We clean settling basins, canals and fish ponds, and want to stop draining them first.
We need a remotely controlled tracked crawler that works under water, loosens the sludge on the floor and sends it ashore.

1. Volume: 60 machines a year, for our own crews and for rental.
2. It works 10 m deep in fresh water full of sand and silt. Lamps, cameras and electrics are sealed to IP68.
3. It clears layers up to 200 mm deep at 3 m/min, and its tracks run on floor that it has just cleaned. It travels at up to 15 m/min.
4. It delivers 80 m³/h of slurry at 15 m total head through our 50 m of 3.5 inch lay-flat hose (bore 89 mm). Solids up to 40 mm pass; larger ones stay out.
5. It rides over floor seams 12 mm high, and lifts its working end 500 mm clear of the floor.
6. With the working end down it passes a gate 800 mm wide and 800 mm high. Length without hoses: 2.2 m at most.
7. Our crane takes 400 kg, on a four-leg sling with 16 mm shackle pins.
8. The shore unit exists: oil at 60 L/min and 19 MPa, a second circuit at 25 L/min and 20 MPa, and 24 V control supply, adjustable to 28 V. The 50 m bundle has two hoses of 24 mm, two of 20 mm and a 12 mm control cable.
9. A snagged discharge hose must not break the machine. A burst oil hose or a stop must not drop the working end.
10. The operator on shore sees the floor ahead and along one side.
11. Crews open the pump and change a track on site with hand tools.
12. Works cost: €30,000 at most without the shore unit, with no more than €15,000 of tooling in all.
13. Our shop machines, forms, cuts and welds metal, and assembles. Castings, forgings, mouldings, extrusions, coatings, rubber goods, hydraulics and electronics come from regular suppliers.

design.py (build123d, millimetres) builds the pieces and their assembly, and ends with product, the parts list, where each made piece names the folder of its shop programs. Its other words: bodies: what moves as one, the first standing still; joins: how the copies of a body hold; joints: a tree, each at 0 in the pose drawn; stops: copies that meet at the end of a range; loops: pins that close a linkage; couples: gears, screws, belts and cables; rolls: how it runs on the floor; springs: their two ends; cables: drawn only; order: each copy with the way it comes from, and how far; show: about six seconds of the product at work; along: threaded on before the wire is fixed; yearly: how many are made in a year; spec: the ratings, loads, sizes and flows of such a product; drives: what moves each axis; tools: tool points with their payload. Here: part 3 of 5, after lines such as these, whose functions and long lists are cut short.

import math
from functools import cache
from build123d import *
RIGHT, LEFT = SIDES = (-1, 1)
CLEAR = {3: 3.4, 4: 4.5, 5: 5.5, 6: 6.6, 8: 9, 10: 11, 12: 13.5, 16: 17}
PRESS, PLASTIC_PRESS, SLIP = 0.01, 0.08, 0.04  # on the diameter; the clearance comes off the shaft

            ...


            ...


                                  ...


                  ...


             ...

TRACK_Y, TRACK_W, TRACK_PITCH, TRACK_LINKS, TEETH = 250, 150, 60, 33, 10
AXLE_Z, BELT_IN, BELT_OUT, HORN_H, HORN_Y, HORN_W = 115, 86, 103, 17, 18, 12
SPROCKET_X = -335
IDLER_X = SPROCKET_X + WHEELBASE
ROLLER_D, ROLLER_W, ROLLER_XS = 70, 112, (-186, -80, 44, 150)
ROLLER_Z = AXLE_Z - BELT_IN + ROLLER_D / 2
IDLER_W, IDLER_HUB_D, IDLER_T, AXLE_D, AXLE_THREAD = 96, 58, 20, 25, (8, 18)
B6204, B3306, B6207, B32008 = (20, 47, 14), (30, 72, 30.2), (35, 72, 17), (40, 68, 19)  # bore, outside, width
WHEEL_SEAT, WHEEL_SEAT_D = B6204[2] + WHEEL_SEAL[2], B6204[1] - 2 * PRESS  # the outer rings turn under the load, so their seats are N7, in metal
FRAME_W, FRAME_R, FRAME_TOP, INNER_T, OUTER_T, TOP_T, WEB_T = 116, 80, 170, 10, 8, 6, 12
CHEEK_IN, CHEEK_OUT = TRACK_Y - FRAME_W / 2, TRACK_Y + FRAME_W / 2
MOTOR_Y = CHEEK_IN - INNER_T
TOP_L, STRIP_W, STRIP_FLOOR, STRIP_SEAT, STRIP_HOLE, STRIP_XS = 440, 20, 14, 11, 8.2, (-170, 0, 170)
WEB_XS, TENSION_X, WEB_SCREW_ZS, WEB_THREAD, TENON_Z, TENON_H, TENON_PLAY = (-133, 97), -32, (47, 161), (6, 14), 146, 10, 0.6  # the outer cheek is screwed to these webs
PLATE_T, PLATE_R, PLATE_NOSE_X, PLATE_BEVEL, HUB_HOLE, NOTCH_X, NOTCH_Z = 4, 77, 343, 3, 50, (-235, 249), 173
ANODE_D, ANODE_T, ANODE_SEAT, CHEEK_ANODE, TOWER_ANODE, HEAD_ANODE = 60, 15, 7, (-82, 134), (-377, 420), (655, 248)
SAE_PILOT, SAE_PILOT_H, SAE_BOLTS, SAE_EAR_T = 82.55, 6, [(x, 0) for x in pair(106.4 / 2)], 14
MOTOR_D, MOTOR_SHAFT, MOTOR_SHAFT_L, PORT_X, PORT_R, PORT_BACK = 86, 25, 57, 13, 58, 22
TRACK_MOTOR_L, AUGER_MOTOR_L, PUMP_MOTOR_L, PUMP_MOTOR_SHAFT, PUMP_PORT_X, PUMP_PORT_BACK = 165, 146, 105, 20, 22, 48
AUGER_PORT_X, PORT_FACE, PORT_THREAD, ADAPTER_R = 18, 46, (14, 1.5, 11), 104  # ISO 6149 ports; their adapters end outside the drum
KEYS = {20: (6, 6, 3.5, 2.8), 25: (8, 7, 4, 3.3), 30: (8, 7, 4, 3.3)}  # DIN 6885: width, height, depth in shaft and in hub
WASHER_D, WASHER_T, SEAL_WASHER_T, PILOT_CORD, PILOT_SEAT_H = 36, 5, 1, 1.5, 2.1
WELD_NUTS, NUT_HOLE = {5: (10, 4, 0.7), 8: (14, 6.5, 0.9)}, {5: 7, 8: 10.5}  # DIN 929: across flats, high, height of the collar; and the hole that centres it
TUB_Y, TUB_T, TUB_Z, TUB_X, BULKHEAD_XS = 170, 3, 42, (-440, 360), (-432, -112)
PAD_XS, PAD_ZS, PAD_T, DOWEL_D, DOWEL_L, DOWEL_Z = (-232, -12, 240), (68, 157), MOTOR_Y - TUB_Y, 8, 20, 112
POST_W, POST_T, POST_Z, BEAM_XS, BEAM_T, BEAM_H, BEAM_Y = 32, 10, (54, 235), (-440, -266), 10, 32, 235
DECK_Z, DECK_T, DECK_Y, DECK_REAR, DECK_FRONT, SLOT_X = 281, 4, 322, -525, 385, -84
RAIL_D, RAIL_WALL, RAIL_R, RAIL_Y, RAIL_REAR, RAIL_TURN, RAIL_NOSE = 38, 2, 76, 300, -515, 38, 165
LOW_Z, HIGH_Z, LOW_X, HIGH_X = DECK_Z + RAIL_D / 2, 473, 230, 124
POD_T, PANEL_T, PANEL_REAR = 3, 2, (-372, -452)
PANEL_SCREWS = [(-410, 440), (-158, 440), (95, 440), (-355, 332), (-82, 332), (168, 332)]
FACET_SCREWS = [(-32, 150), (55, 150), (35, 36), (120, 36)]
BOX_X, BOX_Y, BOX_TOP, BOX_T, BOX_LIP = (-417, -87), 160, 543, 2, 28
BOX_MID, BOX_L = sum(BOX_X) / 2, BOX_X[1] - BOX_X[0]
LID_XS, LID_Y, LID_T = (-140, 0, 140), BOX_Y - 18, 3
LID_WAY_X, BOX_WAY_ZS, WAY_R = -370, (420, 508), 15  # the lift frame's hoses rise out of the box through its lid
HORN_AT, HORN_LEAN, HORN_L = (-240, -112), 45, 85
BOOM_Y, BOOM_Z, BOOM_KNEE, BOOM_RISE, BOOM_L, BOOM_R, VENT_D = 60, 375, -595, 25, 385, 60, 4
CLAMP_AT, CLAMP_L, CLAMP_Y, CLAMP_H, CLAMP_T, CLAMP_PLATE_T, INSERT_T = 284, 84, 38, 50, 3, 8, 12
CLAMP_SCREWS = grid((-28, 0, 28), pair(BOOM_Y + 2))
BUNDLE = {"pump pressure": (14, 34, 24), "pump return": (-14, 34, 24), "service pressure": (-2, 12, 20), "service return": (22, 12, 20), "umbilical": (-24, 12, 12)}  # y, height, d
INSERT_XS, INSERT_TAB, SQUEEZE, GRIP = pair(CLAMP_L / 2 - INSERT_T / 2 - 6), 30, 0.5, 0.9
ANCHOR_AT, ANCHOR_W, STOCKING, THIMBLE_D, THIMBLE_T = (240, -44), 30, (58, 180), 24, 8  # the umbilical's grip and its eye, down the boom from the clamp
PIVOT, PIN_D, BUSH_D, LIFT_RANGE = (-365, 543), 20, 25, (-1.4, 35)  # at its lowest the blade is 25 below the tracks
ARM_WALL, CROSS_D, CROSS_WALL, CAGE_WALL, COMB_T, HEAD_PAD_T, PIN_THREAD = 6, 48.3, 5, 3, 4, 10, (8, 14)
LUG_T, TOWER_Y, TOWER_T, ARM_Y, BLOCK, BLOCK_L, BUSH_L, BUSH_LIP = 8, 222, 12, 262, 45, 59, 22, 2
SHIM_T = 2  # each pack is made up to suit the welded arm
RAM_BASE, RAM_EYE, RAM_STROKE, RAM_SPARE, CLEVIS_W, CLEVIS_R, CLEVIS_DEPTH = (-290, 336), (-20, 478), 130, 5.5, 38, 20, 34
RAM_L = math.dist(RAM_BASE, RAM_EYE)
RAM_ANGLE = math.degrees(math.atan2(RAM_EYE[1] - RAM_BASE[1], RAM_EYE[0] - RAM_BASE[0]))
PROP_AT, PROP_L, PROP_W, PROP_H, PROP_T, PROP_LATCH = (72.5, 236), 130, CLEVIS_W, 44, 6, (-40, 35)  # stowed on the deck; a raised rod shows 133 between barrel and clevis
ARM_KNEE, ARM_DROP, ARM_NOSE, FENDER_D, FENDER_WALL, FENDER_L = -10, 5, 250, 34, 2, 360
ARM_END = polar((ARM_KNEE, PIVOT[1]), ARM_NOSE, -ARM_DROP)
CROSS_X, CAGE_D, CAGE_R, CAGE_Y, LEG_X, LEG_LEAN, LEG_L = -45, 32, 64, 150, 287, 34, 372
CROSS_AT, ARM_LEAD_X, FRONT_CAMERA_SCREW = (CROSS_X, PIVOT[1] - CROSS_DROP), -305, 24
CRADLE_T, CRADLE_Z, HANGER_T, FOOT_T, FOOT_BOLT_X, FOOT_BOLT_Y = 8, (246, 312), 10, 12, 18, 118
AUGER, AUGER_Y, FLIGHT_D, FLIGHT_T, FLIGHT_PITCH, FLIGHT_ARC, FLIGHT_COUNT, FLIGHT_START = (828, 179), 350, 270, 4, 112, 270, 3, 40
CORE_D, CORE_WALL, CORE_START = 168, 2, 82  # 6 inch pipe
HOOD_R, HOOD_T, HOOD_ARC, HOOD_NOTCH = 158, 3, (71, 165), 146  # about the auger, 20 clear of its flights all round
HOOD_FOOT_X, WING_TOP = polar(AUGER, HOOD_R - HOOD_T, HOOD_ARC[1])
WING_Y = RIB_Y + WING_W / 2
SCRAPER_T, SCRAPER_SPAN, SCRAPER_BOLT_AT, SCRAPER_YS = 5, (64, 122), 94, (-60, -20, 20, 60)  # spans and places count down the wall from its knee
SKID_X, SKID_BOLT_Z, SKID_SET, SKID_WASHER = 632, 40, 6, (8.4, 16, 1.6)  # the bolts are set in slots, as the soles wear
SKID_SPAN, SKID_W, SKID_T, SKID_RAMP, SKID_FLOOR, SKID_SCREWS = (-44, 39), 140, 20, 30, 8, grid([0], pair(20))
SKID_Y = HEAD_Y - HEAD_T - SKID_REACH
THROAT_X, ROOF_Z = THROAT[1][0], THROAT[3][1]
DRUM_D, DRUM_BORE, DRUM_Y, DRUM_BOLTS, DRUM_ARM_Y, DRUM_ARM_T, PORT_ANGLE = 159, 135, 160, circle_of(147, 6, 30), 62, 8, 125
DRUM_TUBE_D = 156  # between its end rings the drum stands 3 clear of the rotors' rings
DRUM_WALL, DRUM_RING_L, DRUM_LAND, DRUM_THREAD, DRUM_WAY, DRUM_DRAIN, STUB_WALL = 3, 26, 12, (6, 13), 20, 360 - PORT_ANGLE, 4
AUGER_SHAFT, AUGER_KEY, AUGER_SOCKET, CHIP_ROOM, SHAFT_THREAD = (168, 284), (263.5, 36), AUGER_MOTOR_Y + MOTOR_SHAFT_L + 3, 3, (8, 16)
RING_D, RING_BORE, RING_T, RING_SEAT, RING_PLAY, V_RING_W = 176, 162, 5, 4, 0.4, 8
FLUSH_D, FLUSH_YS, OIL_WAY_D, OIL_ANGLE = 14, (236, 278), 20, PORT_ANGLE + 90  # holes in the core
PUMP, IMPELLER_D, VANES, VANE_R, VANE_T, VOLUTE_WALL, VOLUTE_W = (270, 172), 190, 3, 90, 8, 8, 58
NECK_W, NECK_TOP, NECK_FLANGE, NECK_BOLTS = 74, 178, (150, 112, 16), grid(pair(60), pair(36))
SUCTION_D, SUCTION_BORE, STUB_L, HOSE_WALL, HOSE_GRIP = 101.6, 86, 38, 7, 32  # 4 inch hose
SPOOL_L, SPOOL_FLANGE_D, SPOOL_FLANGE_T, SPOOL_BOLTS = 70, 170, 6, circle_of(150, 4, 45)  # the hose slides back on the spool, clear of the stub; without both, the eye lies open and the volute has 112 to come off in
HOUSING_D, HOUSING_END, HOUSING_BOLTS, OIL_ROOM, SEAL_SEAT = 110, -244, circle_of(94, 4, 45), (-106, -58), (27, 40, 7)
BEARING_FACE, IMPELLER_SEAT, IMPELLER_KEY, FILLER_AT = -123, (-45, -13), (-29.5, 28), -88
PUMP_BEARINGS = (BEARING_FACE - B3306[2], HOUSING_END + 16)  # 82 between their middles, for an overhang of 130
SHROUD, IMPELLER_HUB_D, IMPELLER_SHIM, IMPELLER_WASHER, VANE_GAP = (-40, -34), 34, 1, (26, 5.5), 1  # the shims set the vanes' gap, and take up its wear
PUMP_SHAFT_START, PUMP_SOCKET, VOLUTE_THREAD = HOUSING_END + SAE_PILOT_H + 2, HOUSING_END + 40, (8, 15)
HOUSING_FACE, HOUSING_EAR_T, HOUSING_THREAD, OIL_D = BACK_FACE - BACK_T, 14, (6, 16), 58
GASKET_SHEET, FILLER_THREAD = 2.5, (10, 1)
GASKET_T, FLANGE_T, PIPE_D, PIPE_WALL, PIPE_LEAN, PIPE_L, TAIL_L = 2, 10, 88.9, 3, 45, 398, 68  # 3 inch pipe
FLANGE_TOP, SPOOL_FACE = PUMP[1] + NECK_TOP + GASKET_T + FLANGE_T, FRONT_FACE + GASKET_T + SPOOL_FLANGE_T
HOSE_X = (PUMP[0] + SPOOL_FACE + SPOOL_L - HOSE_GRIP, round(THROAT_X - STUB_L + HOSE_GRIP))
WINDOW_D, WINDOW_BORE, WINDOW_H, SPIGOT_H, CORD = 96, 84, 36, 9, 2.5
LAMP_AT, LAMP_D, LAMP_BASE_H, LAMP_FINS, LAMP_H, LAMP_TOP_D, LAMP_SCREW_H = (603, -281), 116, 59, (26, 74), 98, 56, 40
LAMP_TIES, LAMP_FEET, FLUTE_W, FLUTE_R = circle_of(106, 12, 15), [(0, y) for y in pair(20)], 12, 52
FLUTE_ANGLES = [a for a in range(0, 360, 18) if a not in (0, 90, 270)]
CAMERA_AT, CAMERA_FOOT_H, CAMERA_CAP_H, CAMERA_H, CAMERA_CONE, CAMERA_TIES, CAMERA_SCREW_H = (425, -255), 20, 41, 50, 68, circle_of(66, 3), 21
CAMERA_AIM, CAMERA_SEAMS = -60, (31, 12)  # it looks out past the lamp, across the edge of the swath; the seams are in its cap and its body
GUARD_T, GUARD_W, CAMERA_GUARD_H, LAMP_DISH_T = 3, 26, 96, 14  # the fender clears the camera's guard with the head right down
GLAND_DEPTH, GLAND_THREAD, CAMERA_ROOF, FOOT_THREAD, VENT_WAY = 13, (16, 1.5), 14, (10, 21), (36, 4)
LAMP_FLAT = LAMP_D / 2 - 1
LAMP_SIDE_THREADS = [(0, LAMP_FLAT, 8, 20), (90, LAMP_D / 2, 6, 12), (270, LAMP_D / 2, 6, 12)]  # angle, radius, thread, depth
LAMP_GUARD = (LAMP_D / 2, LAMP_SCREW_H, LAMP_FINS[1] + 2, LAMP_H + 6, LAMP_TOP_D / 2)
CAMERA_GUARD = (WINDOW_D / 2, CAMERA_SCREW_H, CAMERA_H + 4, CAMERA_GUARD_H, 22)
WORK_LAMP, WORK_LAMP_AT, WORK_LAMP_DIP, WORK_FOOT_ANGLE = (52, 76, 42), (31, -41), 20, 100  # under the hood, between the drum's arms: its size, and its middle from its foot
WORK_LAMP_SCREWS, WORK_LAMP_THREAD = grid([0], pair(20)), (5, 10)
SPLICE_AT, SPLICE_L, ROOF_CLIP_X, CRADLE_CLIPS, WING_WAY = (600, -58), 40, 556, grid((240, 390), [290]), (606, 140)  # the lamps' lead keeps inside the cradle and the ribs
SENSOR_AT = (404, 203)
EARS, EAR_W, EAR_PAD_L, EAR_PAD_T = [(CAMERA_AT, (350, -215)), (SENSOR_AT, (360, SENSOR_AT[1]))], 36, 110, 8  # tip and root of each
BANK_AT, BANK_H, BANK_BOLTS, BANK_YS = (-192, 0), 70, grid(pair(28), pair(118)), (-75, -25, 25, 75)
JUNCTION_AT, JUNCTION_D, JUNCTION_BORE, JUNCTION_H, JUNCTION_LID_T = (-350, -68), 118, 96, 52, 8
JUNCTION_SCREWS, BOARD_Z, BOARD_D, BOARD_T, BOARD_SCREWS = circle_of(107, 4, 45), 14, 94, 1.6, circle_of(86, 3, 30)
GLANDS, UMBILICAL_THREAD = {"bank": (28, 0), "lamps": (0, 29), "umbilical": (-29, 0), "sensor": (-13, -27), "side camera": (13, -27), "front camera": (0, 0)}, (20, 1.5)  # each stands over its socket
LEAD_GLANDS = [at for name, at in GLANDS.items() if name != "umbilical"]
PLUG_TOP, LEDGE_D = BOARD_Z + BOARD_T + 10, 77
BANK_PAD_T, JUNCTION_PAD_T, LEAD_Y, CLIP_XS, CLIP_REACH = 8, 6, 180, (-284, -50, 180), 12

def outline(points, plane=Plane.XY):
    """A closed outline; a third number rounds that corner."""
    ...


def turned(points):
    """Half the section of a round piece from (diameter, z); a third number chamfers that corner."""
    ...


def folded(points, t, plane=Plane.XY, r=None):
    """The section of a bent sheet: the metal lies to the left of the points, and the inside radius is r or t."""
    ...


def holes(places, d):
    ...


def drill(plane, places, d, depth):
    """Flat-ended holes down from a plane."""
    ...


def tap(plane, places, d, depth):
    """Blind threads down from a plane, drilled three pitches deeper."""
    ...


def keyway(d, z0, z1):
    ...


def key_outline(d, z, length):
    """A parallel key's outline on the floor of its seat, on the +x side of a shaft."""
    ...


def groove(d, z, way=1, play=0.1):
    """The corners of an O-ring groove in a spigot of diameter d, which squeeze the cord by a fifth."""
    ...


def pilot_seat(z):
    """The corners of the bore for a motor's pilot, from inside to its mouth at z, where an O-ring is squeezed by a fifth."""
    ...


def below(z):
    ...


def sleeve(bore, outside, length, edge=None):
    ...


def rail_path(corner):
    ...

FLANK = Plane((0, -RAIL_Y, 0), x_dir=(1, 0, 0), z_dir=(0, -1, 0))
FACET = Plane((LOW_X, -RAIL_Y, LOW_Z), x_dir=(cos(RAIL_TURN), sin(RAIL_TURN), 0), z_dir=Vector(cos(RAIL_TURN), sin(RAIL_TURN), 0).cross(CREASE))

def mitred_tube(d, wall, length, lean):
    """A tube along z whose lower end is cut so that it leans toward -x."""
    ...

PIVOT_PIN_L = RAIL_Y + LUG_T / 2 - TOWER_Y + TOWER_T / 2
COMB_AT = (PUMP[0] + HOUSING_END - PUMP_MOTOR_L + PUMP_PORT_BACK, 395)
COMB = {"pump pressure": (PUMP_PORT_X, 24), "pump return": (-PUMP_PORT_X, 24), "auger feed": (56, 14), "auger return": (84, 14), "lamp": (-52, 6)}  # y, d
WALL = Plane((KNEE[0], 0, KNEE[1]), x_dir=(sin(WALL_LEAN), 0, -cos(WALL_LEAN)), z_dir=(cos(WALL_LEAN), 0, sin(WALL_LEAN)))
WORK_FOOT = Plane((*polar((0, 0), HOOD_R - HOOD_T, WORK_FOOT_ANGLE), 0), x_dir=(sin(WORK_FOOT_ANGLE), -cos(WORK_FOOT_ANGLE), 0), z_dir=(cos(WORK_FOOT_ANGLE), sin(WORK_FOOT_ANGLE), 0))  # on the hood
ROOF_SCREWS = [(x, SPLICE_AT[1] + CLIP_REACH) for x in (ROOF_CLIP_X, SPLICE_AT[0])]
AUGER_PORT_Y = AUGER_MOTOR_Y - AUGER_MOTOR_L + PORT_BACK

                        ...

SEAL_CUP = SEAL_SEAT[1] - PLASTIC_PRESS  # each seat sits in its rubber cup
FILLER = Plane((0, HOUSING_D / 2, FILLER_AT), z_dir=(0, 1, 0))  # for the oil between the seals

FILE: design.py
def make_bearing_housing():  # the front bearing takes the impeller's thrust on its shoulder
    (floor, nose), pilot, bore = OIL_ROOM, HOUSING_END + SAE_PILOT_H + 1, B3306[1]
    with BuildPart() as part:
        revolve(turned([*pilot_seat(HOUSING_END), (132, HOUSING_END, 1), (132, HOUSING_END + HOUSING_EAR_T, 1), (bore + 12, HOUSING_END + HOUSING_EAR_T), (bore + 12, FILLER_AT - 12), (HOUSING_D, FILLER_AT - 12),
                        (HOUSING_D, HOUSING_FACE, 0.5), (75.9, HOUSING_FACE),
                        *groove(76, HOUSING_FACE + 4.5), (75.9, nose - 0.5, 1), (OIL_D, nose - 0.5), (OIL_D, floor), (SEAL_CUP, floor, 0.5), (SEAL_CUP, floor - SEAL_SEAT[2]), (33, floor - SEAL_SEAT[2]),
                        (33, BEARING_FACE + 3), (62, BEARING_FACE + 3), (62, BEARING_FACE), (bore, BEARING_FACE), (bore, pilot, 1)]), Axis.Z)
        tap(Plane.XY.offset(HOUSING_FACE), HOUSING_BOLTS, *HOUSING_THREAD)
        drill(below(HOUSING_END), SAE_BOLTS, 10, HOUSING_EAR_T)
        drill(FILLER, [(0, 0)], FILLER_THREAD[0], HOUSING_D / 2)
    return part.part


PUMP_SEATS = [(B6207[0] + PRESS, PUMP_SHAFT_START, PUMP_BEARINGS[1] + B6207[2]), (B3306[0] + PRESS, PUMP_BEARINGS[0], BEARING_FACE + 2), (25 + PRESS, BEARING_FACE + 2, IMPELLER_SEAT[0] - IMPELLER_SHIM)]  # diameter, from, to


def make_pump_shaft(stock=0):  # quenched and tempered bar; stock is left for grinding the seats of both bearings and the seal
    (rear, start, collar), (front, shoulder, step), (seal, _, heel) = [(d + stock, a, b) for d, a, b in PUMP_SEATS]
    end = IMPELLER_SEAT[1] - 1
    with BuildPart() as part:
        revolve(turned([(PUMP_MOTOR_SHAFT, start, 0.5), (rear, start, 1), (rear, collar), (42, collar), (42, shoulder), (front, shoulder), (front, step, 1), (seal, step), (seal, heel, 0.5),
                        (20 - SLIP, heel), (20 - SLIP, end, 1), (0, end), *socket_floor(PUMP_MOTOR_SHAFT, PUMP_SOCKET)]), Axis.Z)
        keyway(PUMP_MOTOR_SHAFT, start, PUMP_SOCKET - CHIP_ROOM)
        extrude(key_outline(20, *IMPELLER_KEY), 8, mode=Mode.SUBTRACT)
        tap(Plane.XY.offset(end), [(0, 0)], *SHAFT_THREAD)
    return part.part


def make_bearing_sleeve(): return sleeve(63, B6207[1] - 0.1, PUMP_BEARINGS[1] - HOUSING_END - SAE_PILOT_H - 0.2, 0.5)
def make_outer_spacer(): return sleeve(65, B6207[1] - 0.1, PUMP_BEARINGS[0] - PUMP_BEARINGS[1] - B6207[2] - 0.1, 0.5)  # between the two outer rings


def spool_outline():
    with BuildSketch() as sketch:
        Circle(SPOOL_FLANGE_D / 2)
        holes([(0, 0)], SUCTION_D - 2 * STUB_WALL)
        holes(SPOOL_BOLTS, CLEAR[8])
    return sketch.sketch


def make_spool_gasket():  # it also closes the wear screws' holes
    with BuildPart() as part:
        extrude(spool_outline(), GASKET_SHEET)
    return part.part


def make_spool_flange():
    with BuildPart() as part:
        extrude(spool_outline(), SPOOL_FLANGE_T)
    return part.part


def make_spool_tube(): return sleeve(SUCTION_D - 2 * STUB_WALL, SUCTION_D, SPOOL_L)


def neck_outline(deep):
    with BuildSketch() as sketch:
        RectangleRounded(NECK_FLANGE[0], deep, 10)
        RectangleRounded(NECK_W, VOLUTE_W, 16, mode=Mode.SUBTRACT)
        holes(NECK_BOLTS, CLEAR[10])
    return sketch.sketch


def make_discharge_gasket():  # the flange squeezes it by a fifth
    with BuildPart() as part:
        extrude(neck_outline(NECK_FLANGE[1]), GASKET_SHEET)
    return part.part


def make_discharge_flange():
    with BuildPart() as part:
        extrude(neck_outline(NECK_FLANGE[0]), FLANGE_T)
    return part.part


def make_discharge_pipe(): return mitred_tube(PIPE_D, PIPE_WALL, PIPE_L, PIPE_LEAN)


def make_hose_tail():  # for 3.5 inch lay-flat hose
    spigot, bore, d = PIPE_D - 2 * PIPE_WALL - 0.6, 77, 89
    ribs = [p for z in (18, 32, 46) for p in ((d, z), (d - 4, z), (d - 4, z + 4), (d, z + 4))]
    with BuildPart() as part:
        revolve(turned([(bore, -6, 1), (spigot, -6, 0.5), (spigot, 0), (d, 0), *ribs, (d, TAIL_L, 2), (bore, TAIL_L, 1)]), Axis.Z)
    return part.part


# Lamp, camera and junction pod: z = 0 is the face that each stands on

def spigot(d, z, way):
    """A spigot with its O-ring groove, from its root at z; way is 1 up or -1 down."""
    return [(d - 0.1, z), *groove(d, z + way * SPIGOT_H / 2, way), (d - 0.1, z + way * SPIGOT_H, 1)]


def make_window(): return sleeve(WINDOW_BORE, WINDOW_D, WINDOW_H, 0.8)


def make_lamp_base():
    dish, top = LAMP_BASE_H - LAMP_DISH_T, LAMP_BASE_H + SPIGOT_H
    with BuildPart() as part:
        revolve(turned([(0, 0), (66, 0, 1), (66, dish), (LAMP_D, dish, 1), (LAMP_D, LAMP_BASE_H, 1), *spigot(WINDOW_BORE, LAMP_BASE_H, 1), (0, top)]), Axis.Z)
        drill(Plane.XY.offset(LAMP_BASE_H), LAMP_TIES, CLEAR[4], LAMP_DISH_T)
        tap(below(0), LAMP_FEET, 8, 14)
        drill(below(0), [(0, 0)], GLAND_THREAD[0] - GLAND_THREAD[1], top)  # the wires' way, with a connector at its mouth
        drill(below(0), [(0, 0)], GLAND_THREAD[0], GLAND_DEPTH)
    return part.part


LED_SCREWS = [(x, 0) for x in pair(26)]


def radial(angle, r, z):
    return Plane((r * cos(angle), r * sin(angle), z), x_dir=(0, 0, 1), z_dir=(cos(angle), sin(angle), 0))


def make_lamp_head():  # the finned heat sink
    with BuildPart() as part:
        revolve(turned([(0, -SPIGOT_H), *spigot(WINDOW_BORE, 0, -1)[::-1], (LAMP_D, 0, 1), (LAMP_D, LAMP_FINS[1]), (LAMP_TOP_D, LAMP_H), (0, LAMP_H)]), Axis.Z)
        with BuildSketch(Plane.XY.offset(LAMP_FINS[0])):
            with Locations(*[Rot(0, 0, a) * Pos(FLUTE_R + 10, 0) for a in FLUTE_ANGLES]):
                SlotCenterToCenter(20, FLUTE_W)  # as wide as the cutter that reaches their foot
        extrude(amount=LAMP_H, mode=Mode.SUBTRACT)
        tap(below(0), LAMP_TIES, 4, 11)
        tap(below(-SPIGOT_H), LED_SCREWS, 4, 9)
        with Locations((LAMP_FLAT, 0, LAMP_FINS[0])):
            Box(4, 26, LAMP_H, align=(Align.MIN, Align.CENTER, Align.MIN), mode=Mode.SUBTRACT)  # the vent plug seals on this flat
        for angle, r, d, depth in LAMP_SIDE_THREADS:
            tap(radial(angle, r, LAMP_SCREW_H), [(0, 0)], d, depth)
        drill(below(-SPIGOT_H), [(VENT_WAY[0], 0)], VENT_WAY[1], SPIGOT_H + LAMP_SCREW_H)  # from the window's room to the vent plug
    return part.part


def guard_line(r, screw, shoulder, top, flat): return [(-r, screw - 14), (-r, shoulder), (-flat, top), (flat, top), (r, shoulder), (r, screw - 14)]


def guard(r, screw, *arch):
    """A strap over a housing of radius r, held by a screw on each side."""
    with BuildPart() as part:
        extrude(folded(guard_line(r, screw, *arch), GUARD_T, Plane.YZ), GUARD_W / 2, both=True)
        drill(Plane.XZ.offset(r + GUARD_T), [(0, screw)], CLEAR[6], 2 * (r + GUARD_T))
    return part.part


def make_lamp_guard(): return guard(*LAMP_GUARD)
def make_camera_guard(): return guard(*CAMERA_GUARD)


MODULE_SCREWS = circle_of(44, 2, CAMERA_AIM + 90)


def seam(d, z): return [(d, z - 1.25), (d - 2, z - 1.25), (d - 2, z + 1.25), (d, z + 1.25)]


def make_camera_cap():
    top = CAMERA_CAP_H + SPIGOT_H
    with BuildPart() as part:
        revolve(turned([(0, 0), (28, 0, 1), (28, CAMERA_FOOT_H), (WINDOW_D + 6, CAMERA_FOOT_H, 5), *seam(WINDOW_D + 6, CAMERA_SEAMS[0]), (WINDOW_D + 6, CAMERA_CAP_H, 2), *spigot(WINDOW_BORE, CAMERA_CAP_H, 1), (0, top)]), Axis.Z)
        drill(Plane.XY.offset(top), CAMERA_TIES, CLEAR[4], top - CAMERA_FOOT_H)
        tap(Plane.XY.offset(top), MODULE_SCREWS, 4, 9)
        tap(below(0), [(0, 0)], *FOOT_THREAD)
    return part.part


def make_camera_body():
    with BuildPart() as part:
        revolve(turned([(52, -SPIGOT_H, 0.5), *spigot(WINDOW_BORE, 0, -1)[::-1], (WINDOW_D, 0, 0.5), *seam(WINDOW_D, CAMERA_SEAMS[1]), (WINDOW_D, CAMERA_H), (44, CAMERA_CONE), (0, CAMERA_CONE), (0, CAMERA_CONE - CAMERA_ROOF), (52, CAMERA_CONE - CAMERA_ROOF)]), Axis.Z)
        drill(Plane.XY.offset(CAMERA_CONE), [(0, 0)], GLAND_THREAD[0], CAMERA_ROOF)
        tap(below(-SPIGOT_H), [(x, -y) for x, y in CAMERA_TIES], 4, 12)
        for angle in (90, 270):
            tap(radial(angle, WINDOW_D / 2, CAMERA_SCREW_H), [(0, 0)], 6, 11)
    return part.part


def make_junction_pod():
    with BuildPart() as part:
        revolve(turned([(0, 0), (JUNCTION_D, 0, 1), (JUNCTION_D, JUNCTION_H, 0.5), (JUNCTION_BORE, JUNCTION_H, 1), (JUNCTION_BORE, BOARD_Z), (LEDGE_D, BOARD_Z), (LEDGE_D, 8), (0, 8)]), Axis.Z)
        drill(Plane.XY.offset(JUNCTION_H), JUNCTION_SCREWS, CLEAR[5], JUNCTION_H)
        tap(Plane.XY.offset(BOARD_Z), BOARD_SCREWS, 3, 6)
    return part.part


def make_junction_lid():
    with BuildPart() as part:
        revolve(turned([(0, -SPIGOT_H), *spigot(JUNCTION_BORE, 0, -1)[::-1], (JUNCTION_D, 0, 0.5), (JUNCTION_D, JUNCTION_LID_T, 1), (0, JUNCTION_LID_T)]), Axis.Z)
        drill(Plane.XY.offset(JUNCTION_LID_T), JUNCTION_SCREWS, CLEAR[5], JUNCTION_LID_T)
        drill(Plane.XY.offset(JUNCTION_LID_T), LEAD_GLANDS, GLAND_THREAD[0], JUNCTION_LID_T + SPIGOT_H)
        drill(Plane.XY.offset(JUNCTION_LID_T), [GLANDS["umbilical"]], UMBILICAL_THREAD[0], JUNCTION_LID_T + SPIGOT_H)
    return part.part


def make_junction_board():
    with BuildPart() as part:
        with BuildSketch():
            Circle(BOARD_D / 2)
            holes(BOARD_SCREWS, 3.2)
        extrude(amount=BOARD_T)
    return part.part


# Bought parts, to their sizes

HEX_AF = {6: 10, 8: 13, 10: 16, 12: 18, 16: 24}
CAP_HEAD = {3: (5.5, 2.5), 4: (7, 3), 5: (8.5, 4), 6: (10, 5), 8: (13, 6), 10: (16, 8), 12: (18, 10)}  # across, key
BUTTON_HEAD = {4: (7.6, 2.2, 2.5), 5: (9.5, 2.75, 3), 6: (10.5, 3.3, 4), 8: (14, 4.4, 5)}  # across, high, key
HEX_HEAD, NUT_H = {6: 4, 8: 5.3}, {16: 14.8}


def hexagon(af, z0, z1, mode=Mode.ADD):
    extrude(outline(circle_of(af / cos(30), 6), Plane.XY.offset(z0)), z1 - z0, dir=(0, 0, 1), mode=mode)


@cache
def fastener(name):
    """A screw, nut or threaded rod by its standard and size."""
    standard, size = name.split()
    d, length = [*map(int, size[1:].split("x")), 0][:2]
    shank = [(0, -length), (d, -length, min(0.12 * d, 0.6))]
    with BuildPart() as part:
        if standard == "ISO4032":
            hexagon(HEX_AF[d], 0, NUT_H[d])
            Cylinder(d / 2, 4 * d, mode=Mode.SUBTRACT)
        elif standard == "ISO4017":
            revolve(turned([*shank, (d, 0), (0, 0)]), Axis.Z)
            hexagon(HEX_AF[d], 0, HEX_HEAD[d])
        elif standard == "ISO4762":
            across, key = CAP_HEAD[d]
            revolve(turned([*shank, (d, 0), (across, 0), (across, d, d / 10), (0, d)]), Axis.Z)
            hexagon(key, 0.45 * d, d, Mode.SUBTRACT)
        elif standard == "ISO7380":
            across, high, key = BUTTON_HEAD[d]
            revolve(turned([*shank, (d, 0), (across, 0), (across, 0.15 * high), (0.85 * across, 0.55 * high), (0.5 * across, high), (0, high)]), Axis.Z)
            hexagon(key * 0.8, 0.4 * high, high, Mode.SUBTRACT)
        elif standard == "ISO10642":
            revolve(turned([*shank, (d, -0.62 * d), (2.24 * d, 0), (0, 0)]), Axis.Z)
            hexagon(CAP_HEAD[d][1] - 1, -0.44 * d, 0, Mode.SUBTRACT)
        else:
            revolve(turned([*shank, (d, 0), (0, 0)]), Axis.Z)
            if standard == "ISO4026":
                hexagon(d / 2, -0.47 * d, 0, Mode.SUBTRACT)
    return part.part


def inner_ring(size): return sleeve(size[0], size[0] + 0.32 * (size[1] - size[0]), size[2], 0.6)
def outer_ring(size): return sleeve(size[0] + 0.32 * (size[1] - size[0]) + 0.6, size[1], size[2], 0.6)


def lip_seal(size):
    """Its spring side is at the top, toward the water, whose pressure closes the lip; sleeve and dirt lips are undrawn"""
    bore, outside, width = size
    with BuildPart() as part:
        revolve(turned([(bore, 0, 0.5), (outside, 0, 0.5), (outside, width), (outside - 4, width), (outside - 4, width - 3), (bore + 4, width - 3), (bore + 4, width), (bore, width)]), Axis.Z)
    return part.part


PILOT_RING = 82


def ring_bore(d): return d - 1.6 * CORD


def o_ring(d):
    """For a spigot of diameter d."""
    with BuildPart() as part:
        Torus((ring_bore(d) + CORD) / 2, CORD / 2)
    return part.part


def pilot_ring():
    with BuildPart() as part:
        Torus((PILOT_RING + PILOT_CORD) / 2, PILOT_CORD / 2)
    return part.part


def parallel_key(d, z, length):
    with BuildPart() as part:
        extrude(key_outline(d, z, length), KEYS[d][1])
    return part.part


def fitting(plane, places, length, af=19):
    """Hose nipples that stand on a plane."""
    for place in places:
        at = plane * Pos(*place)
        extrude(at * outline(circle_of(af / cos(30), 6)), 0.6 * length, dir=plane.z_dir)
        with Locations(at):
            Cylinder(0.4 * af, length, align=(Align.CENTER, Align.CENTER, Align.MIN))


def motor_case(length, port_x=PORT_X, af=17, port_back=PORT_BACK, nipples=True):
    """A hydraulic motor with the SAE A face at z = 0."""
    ports, places = Plane((0, PORT_FACE, port_back - length), x_dir=(1, 0, 0), z_dir=(0, 1, 0)), [(x, 0) for x in pair(port_x)]
    with BuildPart() as part:
        with BuildSketch():
            with Locations(*SAE_BOLTS):
                Circle(12)
            add(outline([(-58, -11), (-22, -43), (22, -43), (58, -11), (58, 11), (22, 43), (-22, 43), (-58, 11)]))
            Circle(48)
            holes(SAE_BOLTS, CLEAR[10])
        extrude(amount=-SAE_EAR_T)
        revolve(turned([(0, -length), (MOTOR_D, -length, 4), (MOTOR_D, -0.6 * length), (MOTOR_D - 8, -0.55 * length), (MOTOR_D - 8, 0), (SAE_PILOT, 0), (SAE_PILOT, SAE_PILOT_H, 1), (0, SAE_PILOT_H)]), Axis.Z)
        with Locations((0, PORT_FACE - 22, port_back - length)):
            Box(2 * port_x + 1.5 * af, 44, 36)
        if nipples:
            fitting(ports, places, PORT_R - PORT_FACE, af)
        else:
            drill(ports, places, PORT_THREAD[0], PORT_THREAD[2] + 3)
        drill(Plane.XY.offset(SAE_PILOT_H), [(0, 0)], 30.1, SAE_PILOT_H + 20)
        drill(Plane.XY.offset(-19.9), [(0, 0)], 40.1, 20.2)
    return part.part


def motor_shaft(d, collar, length):
    with BuildPart() as part:
        revolve(turned([(0, -40), (40, -40), (40, -20), (30, -20), (30, collar), (d - 0.02, collar), (d - 0.02, length, 1), (0, length)]), Axis.Z)
        extrude(key_outline(d, (collar + length) / 2, length - collar - 10), KEYS[d][1])
        tap(Plane.XY.offset(length), [(0, 0)], 8, 19)
    return part.part


def clevis(x, way):
    """A fork round a pin at x, whose root lies that way along x."""
    with BuildSketch(Plane.XZ) as sketch:
        with Locations((x, 0)):
            Circle(CLEVIS_R)
            with Locations((way * (CLEVIS_DEPTH + 10) / 2, 0)):
                Rectangle(CLEVIS_DEPTH + 10, 2 * CLEVIS_R)
            Circle(PIN_D / 2, mode=Mode.SUBTRACT)
    extrude(sketch.sketch, CLEVIS_W / 2, both=True)
    with Locations((x, 0, 0)):
        Box(2 * CLEVIS_DEPTH, TOWER_T + 2, 2 * CLEVIS_R, mode=Mode.SUBTRACT)


RAM_PORT, RAM_PORT_Y, PISTON = (160, -40), 10, (55, 85)
ALONG_X = Plane((0, 0, 0), x_dir=(0, 1, 0), z_dir=(1, 0, 0))


def make_cylinder_barrel():  # 40 bore, 22 rod, with the holding valve and the hose-burst valve in its port block
    end, floor, gland = RAM_L - CLEVIS_DEPTH - 14 - RAM_SPARE, PISTON[0] - RAM_SPARE, PISTON[1] - RAM_SPARE + RAM_STROKE
    with BuildPart() as part:
        clevis(0, 1)
        revolve(ALONG_X * turned([(0, CLEVIS_DEPTH + 6), (50, CLEVIS_DEPTH + 6, 2), (50, end, 2), (22.1, end), (22.1, gland), (40, gland), (40, floor), (0, floor)]), Axis.X)
        with Locations((RAM_PORT[0] - 39, 0, RAM_PORT[1] + 3)):
            Box(50, 38, 30)
        fitting(ALONG_X.offset(RAM_PORT[0] - 14), [(y, RAM_PORT[1]) for y in pair(RAM_PORT_Y)], 14, 14)
    return part.part


def make_cylinder_rod():
    with BuildPart() as part:
        clevis(RAM_L, -1)
        revolve(ALONG_X * turned([(0, PISTON[0]), (39.9, PISTON[0]), (39.9, PISTON[1]), (22, PISTON[1]), (22, RAM_L - CLEVIS_DEPTH - 5), (0, RAM_L - CLEVIS_DEPTH - 5)]), Axis.X)
    return part.part


BANK_REAR, BANK_REAR_YS, BANK_UNDER, BANK_UNDER_YS = (-51, 35), (4, 36, 64, 90), -14, (48, 92)
BANK_END, BANK_END_XS, BANK_PLUG = (118, 26), pair(11), (-81, JUNCTION_AT[1], 126)
LIFT_VALVE_YS = (-40, 0, 40)  # their adjusters: raise, lower, and the float's counter-pressure

def make_valve_bank():  # four ISO 4401-03 valves on a manifold, with compensators, cross-port reliefs, and the lift's three pressure valves
    with BuildPart() as part:
        with BuildSketch():
            RectangleRounded(76, 256, 4)
            holes(BANK_BOLTS, CLEAR[8])
        extrude(amount=12)
        Box(70, 208, BANK_H, align=(Align.CENTER, Align.CENTER, Align.MIN))
        with Locations(*[(0, y, BANK_H + 24) for y in BANK_YS]):
            Box(72, 46, 48)
            Cylinder(22, 180, rotation=(0, 90, 0))
            Cylinder(10, 190, rotation=(0, 90, 0))
        with Locations((0, 0, BANK_H + 56)):
            Box(130, 196, 16)  # potted wiring channel
        with Locations(Pos(*BANK_PLUG) * Rot(0, 90, 0)):
            Cylinder(8, 18, align=(Align.CENTER, Align.CENTER, Align.MIN))
        fitting(Plane((-35, 0, BANK_REAR[1]), x_dir=(0, 1, 0), z_dir=(-1, 0, 0)), [(y, 0) for y in BANK_REAR_YS], -35 - BANK_REAR[0])
        fitting(Plane((35, 0, BANK_REAR[1]), x_dir=(0, 1, 0), z_dir=(1, 0, 0)), [(y, 0) for y in LIFT_VALVE_YS], 40, 22)
        for s in SIDES:
            fitting(below(0), [(0, s * y) for y in BANK_UNDER_YS], -BANK_UNDER, 17)
            fitting(Plane((0, s * 104, BANK_END[1]), x_dir=(1, 0, 0), z_dir=(0, s, 0)), [(x, 0) for x in BANK_END_XS], BANK_END[0] - 104, 14)
    return part.part


def make_suction_hose(): return sleeve(SUCTION_D - 0.6, SUCTION_D + 2 * HOSE_WALL, HOSE_X[1] - HOSE_X[0])  # as its clamps squeeze it


def make_hose_clamp():
    d = SUCTION_D + 2 * HOSE_WALL - 1
    with BuildPart() as part:
        Cylinder(d / 2 + 1.2, 22)
        with Locations((0, d / 2 + 5, 0)):
            Box(30, 14, 20)
            Cylinder(4, 64, rotation=(0, 90, 0))
        Cylinder(d / 2, 22, mode=Mode.SUBTRACT)
    return part.part


def make_seal_seat(): return sleeve(*SEAL_SEAT)


def make_seal_head():
    length = OIL_ROOM[1] - OIL_ROOM[0]
    with BuildPart() as part:
        revolve(turned([(25, 0), (36, 0), (36, 3), (44, 3), (44, 13), (39, 13), (39, length - 13), (44, length - 13), (44, length - 3), (36, length - 3), (36, length), (25, length)]), Axis.Z)
    return part.part


def make_gland():
    with BuildPart() as part:
        revolve(turned([(0, -8), (16, -8), (16, 0), (15.2, 0), (15.2, 5.5), (21.2, 5.5), (21.2, 19), (15.2, 25), (0, 25)]), Axis.Z)
        hexagon(19, 0, 3.5)
        drill(Plane.XY.offset(25), [(0, 0)], 10, 33)
    return part.part


def make_umbilical_gland():
    d = UMBILICAL_THREAD[0]
    with BuildPart() as part:
        revolve(turned([(0, -8), (d, -8), (d, 7), (22, 7), (22, 20), (17, 25), (0, 25)]), Axis.Z)
        hexagon(24, 0, 4)
        hexagon(24, 7, 16)
        drill(Plane.XY.offset(25), [(0, 0)], BUNDLE["umbilical"][2], 33)
    return part.part


LAMP_PLUG_L = 25


def make_lamp_connector():  # with its plug in
    with BuildPart() as part:
        revolve(turned([(0, -10), (16, -10), (16, LAMP_PLUG_L - 6), (10, LAMP_PLUG_L), (0, LAMP_PLUG_L)]), Axis.Z)
        hexagon(19, 0, 5)
    return part.part


ELBOW_OUT = (20, 15)


def make_camera_connector():
    with BuildPart() as part:
        revolve(turned([(0, -12), (16, -12), (16, 0), (20, 0), (20, 24, 3), (0, 24)]), Axis.Z)
        hexagon(20, 0, 5)
        with Locations(Pos(0, 0, ELBOW_OUT[1]) * Rot(0, 90, 0)):
            Cylinder(6, ELBOW_OUT[0], align=(Align.CENTER, Align.CENTER, Align.MIN))
    return part.part


def grommet(d, t=COMB_T):
    """For a line of diameter d, in a hole 6 larger; z = 0 is the near face of a wall t thick."""
    with BuildPart() as part:
        revolve(turned([(d, 3), (d + 11, 3, 1), (d + 11, 0), (d + 6, 0), (d + 6, -t), (d + 8, -t), (d + 8, -t - 1), (d + 5, -t - 4), (d, -t - 4)]), Axis.Z)
    return part.part


def make_rotor_bung():  # z = 0 is the core's outside
    d, t = OIL_WAY_D, CORE_WALL + 0.7
    with BuildPart() as part:
        revolve(turned([(0, 1.5), (d + 5, 1.5, 1), (d + 5, 0), (d, 0), (d, -t), (d + 2, -t), (d + 2, -t - 1), (d - 1, -t - 3), (0, -t - 3)]), Axis.Z)
    return part.part


def grommet_strip(x, z, length, height):
    """Rubber channel pushed onto the edge of a way in the valve box; where the way is open above, the lid holds it down."""
    with BuildPart() as part:
        for inside, half, mode in ((-1.5, BOX_T / 2 + 1.5, Mode.ADD), (0, BOX_T / 2, Mode.SUBTRACT)):
            with BuildSketch(), Locations((x, z)):
                for grow, how in ((3, Mode.ADD), (inside, Mode.SUBTRACT)):
                    RectangleRounded(length + 2 * grow, height + 2 * grow, WAY_R + grow, mode=how)
            extrude(amount=half, both=True, mode=mode)
        split(bisect_by=Plane.XZ.offset(-BOX_TOP), keep=Keep.TOP)
    return part.part


def make_lead_clip():  # origin under its screw
    with BuildPart() as part:
        with BuildSketch(Plane.YZ):
            with Locations((-CLIP_REACH, 5)):
                Circle(5)
            add(outline([(-CLIP_REACH, 0), (6, 0), (6, 2), (-CLIP_REACH, 2)]))
            holes([(-CLIP_REACH, 5)], 6)
        extrude(amount=6, both=True)
        drill(Plane.XY.offset(2), [(0, 0)], CLEAR[4], 2)
    return part.part


def make_anode():  # the paint is masked under it
    with BuildPart() as part:
        revolve(turned([(CLEAR[8], 0), (ANODE_D, 0), (ANODE_D, ANODE_T, 6), (15, ANODE_T), (15, ANODE_SEAT), (CLEAR[8], ANODE_SEAT)]), Axis.Z)
    return part.part


def dowel():
    with BuildPart() as part:
        revolve(turned([(0, 0), (DOWEL_D, 0, 0.5), (DOWEL_D, DOWEL_L, 0.5), (0, DOWEL_L)]), Axis.Z)
    return part.part


def make_pivot_shim(): return sleeve(PIN_D + 0.1, 36, SHIM_T)
def make_impeller_shim(): return sleeve(20.1, 28, IMPELLER_SHIM)


def make_v_ring():  # as it sits, stretched onto the drum from a free bore of 144; z = 0 is the face that its lip wipes
    d = DRUM_TUBE_D - 0.06
    with BuildPart() as part:
        revolve(turned([(d, -V_RING_W), (d + 13, -V_RING_W), (d + 13, -4.5), (d + 5, -4), (d + 14, -1), (d + 13, 0), (d + 11, 0), (d, -3.5)]), Axis.Z)
    return part.part


def make_port_adapter():  # z = 0 is the port's face
    (d, _, depth), top = PORT_THREAD, ADAPTER_R - PORT_FACE
    with BuildPart() as part:
        revolve(turned([(0, -depth), (d, -depth, 0.6), (d, 0), (18, 0), (18, top - 10), (d, top - 10), (d, top, 0.6), (0, top)]), Axis.Z)
        hexagon(19, top - 20, top - 10)
    return part.part


def weld_nut(d):
    af, high, collar = WELD_NUTS[d]
    with BuildPart() as part:
        hexagon(af, 0, high)
        Cylinder((NUT_HOLE[d] - 0.15) / 2, collar, align=(Align.CENTER, Align.CENTER, Align.MAX))
        drill(Plane.XY.offset(high), [(0, 0)], d, high + collar)
    return part.part


def make_camera_seal_washer(): return sleeve(4.5, 7, SEAL_WASHER_T)
def make_rotor_seal_washer(): return sleeve(8.7, 14, SEAL_WASHER_T)
def make_filler_plug(): return fastener("ISO4026 M10x8")  # its thread is a taper
def make_strip_sleeve(): return sleeve(6.2, 8, STRIP_FLOOR)
def make_skid_sleeve(): return sleeve(6.2, 8, SKID_FLOOR)


def make_vent_plug():
    with BuildPart() as part:
        revolve(turned([(0, -10), (8, -10), (8, 0), (20, 0), (20, 10), (16, 17), (8, 20), (0, 20)]), Axis.Z)
    return part.part


def make_led_module():
    with BuildPart() as part:
        revolve(turned([(0, 0), (66, 0), (66, 3), (40, 3), (40, 10), (26, 14), (0, 14)]), Axis.Z)
        drill(Plane.XY.offset(3), LED_SCREWS, CLEAR[4], 3)
        extrude(outline([(-21, -22), (-19, -22), (-19, 22), (-21, 22)]), 16.5)  # shades the camera behind it
    return part.part


def make_work_lamp():  # origin in the middle of its foot, which is curved to the hood
    (deep, wide, high), (x, z) = WORK_LAMP, WORK_LAMP_AT
    body = Pos(x, 0, z) * Rot(0, WORK_LAMP_DIP + WORK_FOOT_ANGLE - 90, 0)
    with BuildPart() as part:
        with BuildSketch(Plane.XZ):
            with Locations((0, HOOD_T - HOOD_R)):
                Circle(HOOD_R - HOOD_T)
            add(outline([(-10, 1), (-10, -24), (8, -34), (20, -20), (10, -8), (10, 1)]), mode=Mode.INTERSECT)
        extrude(amount=wide / 2 - 3, both=True)
        with BuildSketch(Plane(body * ALONG_X.location)):
            RectangleRounded(wide, high, 8)
        extrude(amount=deep / 2, both=True)
        with BuildSketch(Plane(body * ALONG_X.location).offset(deep / 2)):
            RectangleRounded(wide - 10, high - 10, 4)
        extrude(amount=-3, mode=Mode.SUBTRACT)  # the bezel stands ahead of the glass
        drill(Plane.XY, WORK_LAMP_SCREWS, *WORK_LAMP_THREAD)
    return part.part


def make_lamp_splice():  # origin under its screw
    with BuildPart() as part:
        with BuildSketch():
            with Locations((0, -CLIP_REACH)):
                RectangleRounded(SPLICE_L, 14, 4)
        extrude(amount=10)
        with BuildSketch():
            SlotCenterPoint((0, -4), (0, 0), 12)
            holes([(0, 0)], CLEAR[4])
        extrude(amount=2)
    return part.part


def make_camera_module():
    with BuildPart() as part:
        with BuildSketch():
            RectangleRounded(24, 54, 5)
            holes([(0, y) for y in pair(22)], CLEAR[4])
        extrude(amount=2)
        Box(24, 30, 17, align=(Align.CENTER, Align.CENTER, Align.MIN))
        with Locations((20, 0, 9)):
            Cylinder(7, 18, rotation=(0, 90, 0))
    return part.part


FRONT_CAMERA_D, FRONT_CAMERA_L = 29.6, 60


def make_front_camera():  # z = 0 is the fender's tip; from here it sees the hood, and the floor from 0.5 m ahead of the auger
    with BuildPart() as part:
        revolve(turned([(0, -FRONT_CAMERA_L), (FRONT_CAMERA_D, -FRONT_CAMERA_L, 3), (FRONT_CAMERA_D, 0), (FENDER_D, 0), (FENDER_D, 5), (FENDER_D - 6, 11), (22, 11), (22, 10), (14, 13), (0, 14)]), Axis.Z)
        drill(radial(0, FRONT_CAMERA_D / 2, -FRONT_CAMERA_SCREW), [(0, 0)], 4, 6)
    return part.part


SENSOR_OUT = (16, 50)


def make_depth_sensor():
    with BuildPart() as part:
        revolve(turned([(0, 0), (20, 0), (20, 60), (44, 66), (48, 80), (30, 106), (12, 114), (12, 122), (28, 122), (28, 128, 2), (0, 128)]), Axis.Z)
        with Locations(Pos(0, 0, SENSOR_OUT[1]) * Rot(0, 90, 0)):
            Cylinder(5, SENSOR_OUT[0], align=(Align.CENTER, Align.CENTER, Align.MIN))
        tap(below(0), [(0, 0)], *FOOT_THREAD)
    return part.part


def make_cable_grip():  # its mesh closes on the umbilical as the pull grows; origin under its eye
    (y, height, d), (start, end) = BUNDLE["umbilical"], [x - ANCHOR_AT[0] for x in STOCKING]
    on_cable = Pos(0, y - ANCHOR_AT[1], height) * ALONG_X.location
    root, tip = (on_cable * Pos(-d / 2 - 2.2, 0, end - 3)).position, Vector(1.5 - THIMBLE_D / 2, 0, THIMBLE_T / 2)
    with BuildPart() as part:
        revolve(on_cable * turned([(d, start), (d + 3, start), (d + 3, end - 12), (d + 9, end - 12, 1), (d + 9, end, 1), (d, end)]), Axis(on_cable.position, (1, 0, 0)))
        with BuildSketch(Plane(root, z_dir=tip - root)):
            Circle(2)
        extrude(amount=(tip - root).length)
        revolve(turned([(CLEAR[10], 0), (THIMBLE_D, 0, 1), (THIMBLE_D, THIMBLE_T, 1), (CLEAR[10], THIMBLE_T)]), Axis.Z)
    return part.part


def make_umbilical_plug():
    with BuildPart() as part:
        revolve(turned([(0, 0), (18, 0), (26, 8), (26, 30), (30, 30), (30, 46, 1), (22, 46), (22, 54), (0, 54)]), Axis.Z)
    return part.part


# Where each copy stands; of a piece that both sides have, the right side's copies come first

def upright(y, x=0, z=0): return Pos(x, y, z) * Rot(90, 0, 0)
def outward(s, x, y, z): return Pos(x, s * y, z) * Rot(-90 * s, 0, 0)
def athwart(x, y=0, z=0): return Pos(x, y, z) * ALONG_X.location
def both(places): return [place for s in SIDES for place in places(s)]
def spread(at, points, z=0): return [at * Pos(x, y, z) for x, y in points]
def stack(at, *zs): return [at * Pos(0, 0, z) for z in zs]
def ends(at, z): return [at * Pos(0, 0, z), at * FLIP * Pos(0, 0, z)]
def under(at, points, z): return [at * Pos(x, y, z) * FLIP for x, y in points]


FLIP, ORIGIN = Rot(180, 0, 0), Pos(0, 0, 0)
ON_PUMP, ON_DECK = athwart(PUMP[0], 0, PUMP[1]), Pos(0, 0, DECK_Z)
ON_NECK = Pos(PUMP[0], 0, PUMP[1] + NECK_TOP) * Rot(0, 0, 90)
ON_PIPE = Pos(PUMP[0], 0, FLANGE_TOP) * Rot(0, -PIPE_LEAN, 0)
ON_LID = Pos(BOX_MID, 0, BOX_TOP)
ON_HORN = Pos(*HORN_AT, BOX_TOP + LID_T) * Rot(0, -HORN_LEAN, 0)
ON_CLAMP = Pos(BOOM_KNEE, 0, BOOM_Z) * Rot(0, BOOM_RISE, 0) * Pos(-CLAMP_AT, 0, RAIL_D / 2 + CLAMP_PLATE_T)
ON_LAMP, ON_CAMERA, ON_JUNCTION = Pos(*LAMP_AT, WING_TOP), Pos(*CAMERA_AT, DECK_Z), Pos(*JUNCTION_AT, DECK_Z)
LAMP_HEAD, CAMERA_BODY = ON_LAMP * Pos(0, 0, LAMP_BASE_H + WINDOW_H), ON_CAMERA * Pos(0, 0, CAMERA_CAP_H + WINDOW_H)
ON_PLUG = ON_CLAMP * Pos(-135, BUNDLE["umbilical"][0], 2) * Rot(0, -90, 0)
ON_BANK, ON_SENSOR, ON_ELBOW = Pos(*BANK_AT, DECK_Z), Pos(*SENSOR_AT, DECK_Z) * Rot(0, 0, 215), CAMERA_BODY * Pos(0, 0, CAMERA_CONE) * Rot(0, 0, 135)
ON_WORK_LAMP, ON_SPLICE = upright(0, *AUGER) * WORK_FOOT.location, Pos(*ROOF_SCREWS[1], ROOF_Z)
PLATE_FACE = CHEEK_OUT + OUTER_T + PLATE_T


def sprocket(s): return outward(s, SPROCKET_X, MOTOR_Y, AXLE_Z)
def travel_motor(s): return sprocket(s) * Rot(0, 0, 90 + 90 * s)
def idler(s): return outward(s, IDLER_X, TRACK_Y, AXLE_Z)
def rollers(s): return [outward(s, x, TRACK_Y, ROLLER_Z) for x in ROLLER_XS]
def tensioner(s): return athwart(0, s * TRACK_Y, AXLE_Z)
def webs(s, *xs): return [at * Rot(0, 90 - 90 * s, 0) for at in stack(tensioner(s), *xs)]
def anodes(s): return [outward(s, x, y, z) for (x, z), y in ((CHEEK_ANODE, CHEEK_IN), (TOWER_ANODE, TOWER_Y + TOWER_T / 2), (HEAD_ANODE, DRUM_ARM_Y + DRUM_ARM_T / 2))]
def arm_end(s): return Pos(ARM_END[0], s * ARM_Y, ARM_END[1]) * Rot(0, 90 + ARM_DROP, 0)
def ram(s): return Pos(RAM_BASE[0], s * TOWER_Y, RAM_BASE[1]) * Rot(0, -RAM_ANGLE, 0)
def ram_pin(s, at): return outward(s, at[0], TOWER_Y + CLEVIS_W / 2, at[1])
def pivot_pin(s): return outward(s, PIVOT[0], RAIL_Y + LUG_T / 2, PIVOT[1])
def skid(s): return Pos(SKID_X, s * SKID_Y, 0)
def prop(s): return Pos(PROP_AT[0], s * PROP_AT[1], DECK_Z)
def rotor(s): return outward(s, AUGER[0], 0, AUGER[1])
def rotor_core(s): return rotor(s) * Rot(0, 0, -s * OIL_ANGLE)
def auger_drive(s): return rotor(s) * Rot(0, 0, -s * PORT_ANGLE - 90)
def flights(s): return [rotor(s) * Pos(0, 0, AUGER_Y - k * FLIGHT_PITCH * FLIGHT_ARC / 360) * Rot(0, 0, -s * (FLIGHT_START + k * FLIGHT_ARC)) for k in range(FLIGHT_COUNT)]
def wheel_seats(s, up): return [p for at in rollers(s) for p in ends(at, ROLLER_W / 2 - WHEEL_SEAT + up)] + ends(idler(s), IDLER_W / 2 - WHEEL_SEAT + up)


def sided(s, plane, points, z):
    """Places on one of the right pod's planes, or their mirror images."""
    spots, n = [plane.from_local_coords((x, y, z)) for x, y in points], plane.z_dir
    return [Plane((p.X, -s * p.Y, p.Z), z_dir=(n.X, -s * n.Y, n.Z)).location for p in spots]


def rail_caps(corner, z):
    x, y, _ = rail_path(corner)[-1]
    return [Plane((x, s * y, z), z_dir=(cos(RAIL_TURN), -s * sin(RAIL_TURN), 0)).location for s in SIDES]


def pin_ends(s, lift):
    return [at * Pos(0, 0, -length - lift) * FLIP for at, length in ((pivot_pin(s), PIVOT_PIN_L), (ram_pin(s, RAM_BASE), CLEVIS_W), (ram_pin(s, RAM_EYE), CLEVIS_W))]


FENDER_TIP = arm_end(RIGHT) * Pos(0, 0, FENDER_L)


def on_wall(at, ys, ahead): return spread(WALL.location, [(at, y) for y in ys], ahead)
def scraper_ys(s): return [s * WING_Y + y for y in SCRAPER_YS]
def auger_port(s, x, r): return auger_drive(s) * Pos(x, r, AUGER_PORT_Y) * Rot(-90, 0, 0)
def comb_holes(size): return [Pos(COMB_AT[0], y, COMB_AT[1]) for y, d in COMB.values() if d == size]
def lead_clips(s): return [Pos(x, s * (LEAD_Y + CLIP_REACH), DECK_Z) * Rot(0, 0, 90 - 90 * s) for x in CLIP_XS]
def head_clips(): return [*[outward(LEFT, x, CRADLE_T / 2 - CAGE_Y, z) * Rot(0, 0, 180) for x, z in CRADLE_CLIPS], Pos(*ROOF_SCREWS[0], ROOF_Z)]
def guard_screws(at, r, z): return [at * radial(a, r + GUARD_T, z).location for a in (90, 270)]


PLACES = {
    # Chassis and body
    "Tub": [ORIGIN], "Bulkhead": [athwart(x) for x in BULKHEAD_XS], "Deck": [ON_DECK],
    "Track pad": both(lambda s: [upright(s * (TUB_Y + PAD_T / 2), x) for x in PAD_XS]),
    "Tub post": both(lambda s: [upright(s * (TUB_Y - TUB_T - POST_T / 2), x) for x in PAD_XS]), "Tower beam": [athwart(x, 0, DECK_Z - DECK_T) for x in BEAM_XS],
    "Ear pad": [Pos(*tip, DECK_Z - DECK_T) * Rot(0, 0, math.degrees(math.atan2(root[1] - tip[1], root[0] - tip[0]))) for tip, root in EARS],
    "Lower rail": [Pos(0, 0, LOW_Z)], "Upper rail": [Pos(0, 0, HIGH_Z)],
    "Tube cap": rail_caps(LOW_X, LOW_Z) + rail_caps(HIGH_X, HIGH_Z) + stack(ON_HORN, HORN_L),
    "Right pod frame": [ORIGIN], "Left pod frame": [ORIGIN], "Right side panel": [ORIGIN], "Left side panel": [ORIGIN],
    "Panel screw": both(lambda s: sided(s, FLANK, PANEL_SCREWS, POD_T / 2 + PANEL_T) + sided(s, FACET, FACET_SCREWS, POD_T / 2 + PANEL_T)),
    "Panel nut": both(lambda s: [at * FLIP for at in sided(s, FLANK, PANEL_SCREWS, -POD_T / 2) + sided(s, FACET, FACET_SCREWS, -POD_T / 2)]),
    "Stern plate": [athwart(RAIL_REAR)], "Hose boom": [ORIGIN], "Clamp plate": [ON_CLAMP], "Clamp strap": [ON_CLAMP],
    "Clamp insert": [ON_CLAMP * athwart(x) for x in INSERT_XS], "Clamp screw": spread(ON_CLAMP, CLAMP_SCREWS, CLAMP_T),
    "Grip anchor": spread(ON_CLAMP, [(ANCHOR_AT[0], 0)]), "Cable grip": spread(ON_CLAMP, [ANCHOR_AT]), "Grip screw": spread(ON_CLAMP, [ANCHOR_AT], THIMBLE_T),
    "Tower": both(lambda s: [upright(s * TOWER_Y)]), "Pivot lug": both(lambda s: [upright(s * RAIL_Y, *PIVOT)]),
    "Box side": both(lambda s: [Pos(BOX_MID, s * BOX_Y, 0) * Rot(0, 0, 90 - 90 * s)]), "Box back": [athwart(BOX_X[0] + BOX_T / 2)], "Box front": [athwart(BOX_X[1] - BOX_T / 2)],
    "Box lid": [ON_LID], "Hose horn": [ON_HORN], "Lid screw": spread(ON_LID, grid(LID_XS, pair(LID_Y)), LID_T),
    "Lid nut": both(lambda s: under(ON_LID, grid(LID_XS, [s * LID_Y]), -BOX_T)),
    "Prop": both(lambda s: [prop(s)]), "Prop screw": both(lambda s: stack(prop(s), PROP_T)), "Prop nut": both(lambda s: under(prop(s), [(0, 0)], -DECK_T)),
    "Latch screw": both(lambda s: [prop(s) * outward(RIGHT, PROP_LATCH[0], PROP_W / 2, PROP_LATCH[1])]),
    # Track units
    "Track": both(lambda s: [upright(s * TRACK_Y, SPROCKET_X, AXLE_Z)]),
    "Inner cheek": both(lambda s: [upright(s * (CHEEK_IN - INNER_T / 2))]),
    "Right outer cheek": [upright(-CHEEK_OUT - OUTER_T / 2)], "Left outer cheek": [upright(CHEEK_OUT + OUTER_T / 2)],
    "Frame top": both(lambda s: [Pos(0, s * TRACK_Y, FRAME_TOP)]), "Frame web": both(lambda s: webs(s, *WEB_XS)), "Tension web": both(lambda s: webs(s, TENSION_X)),
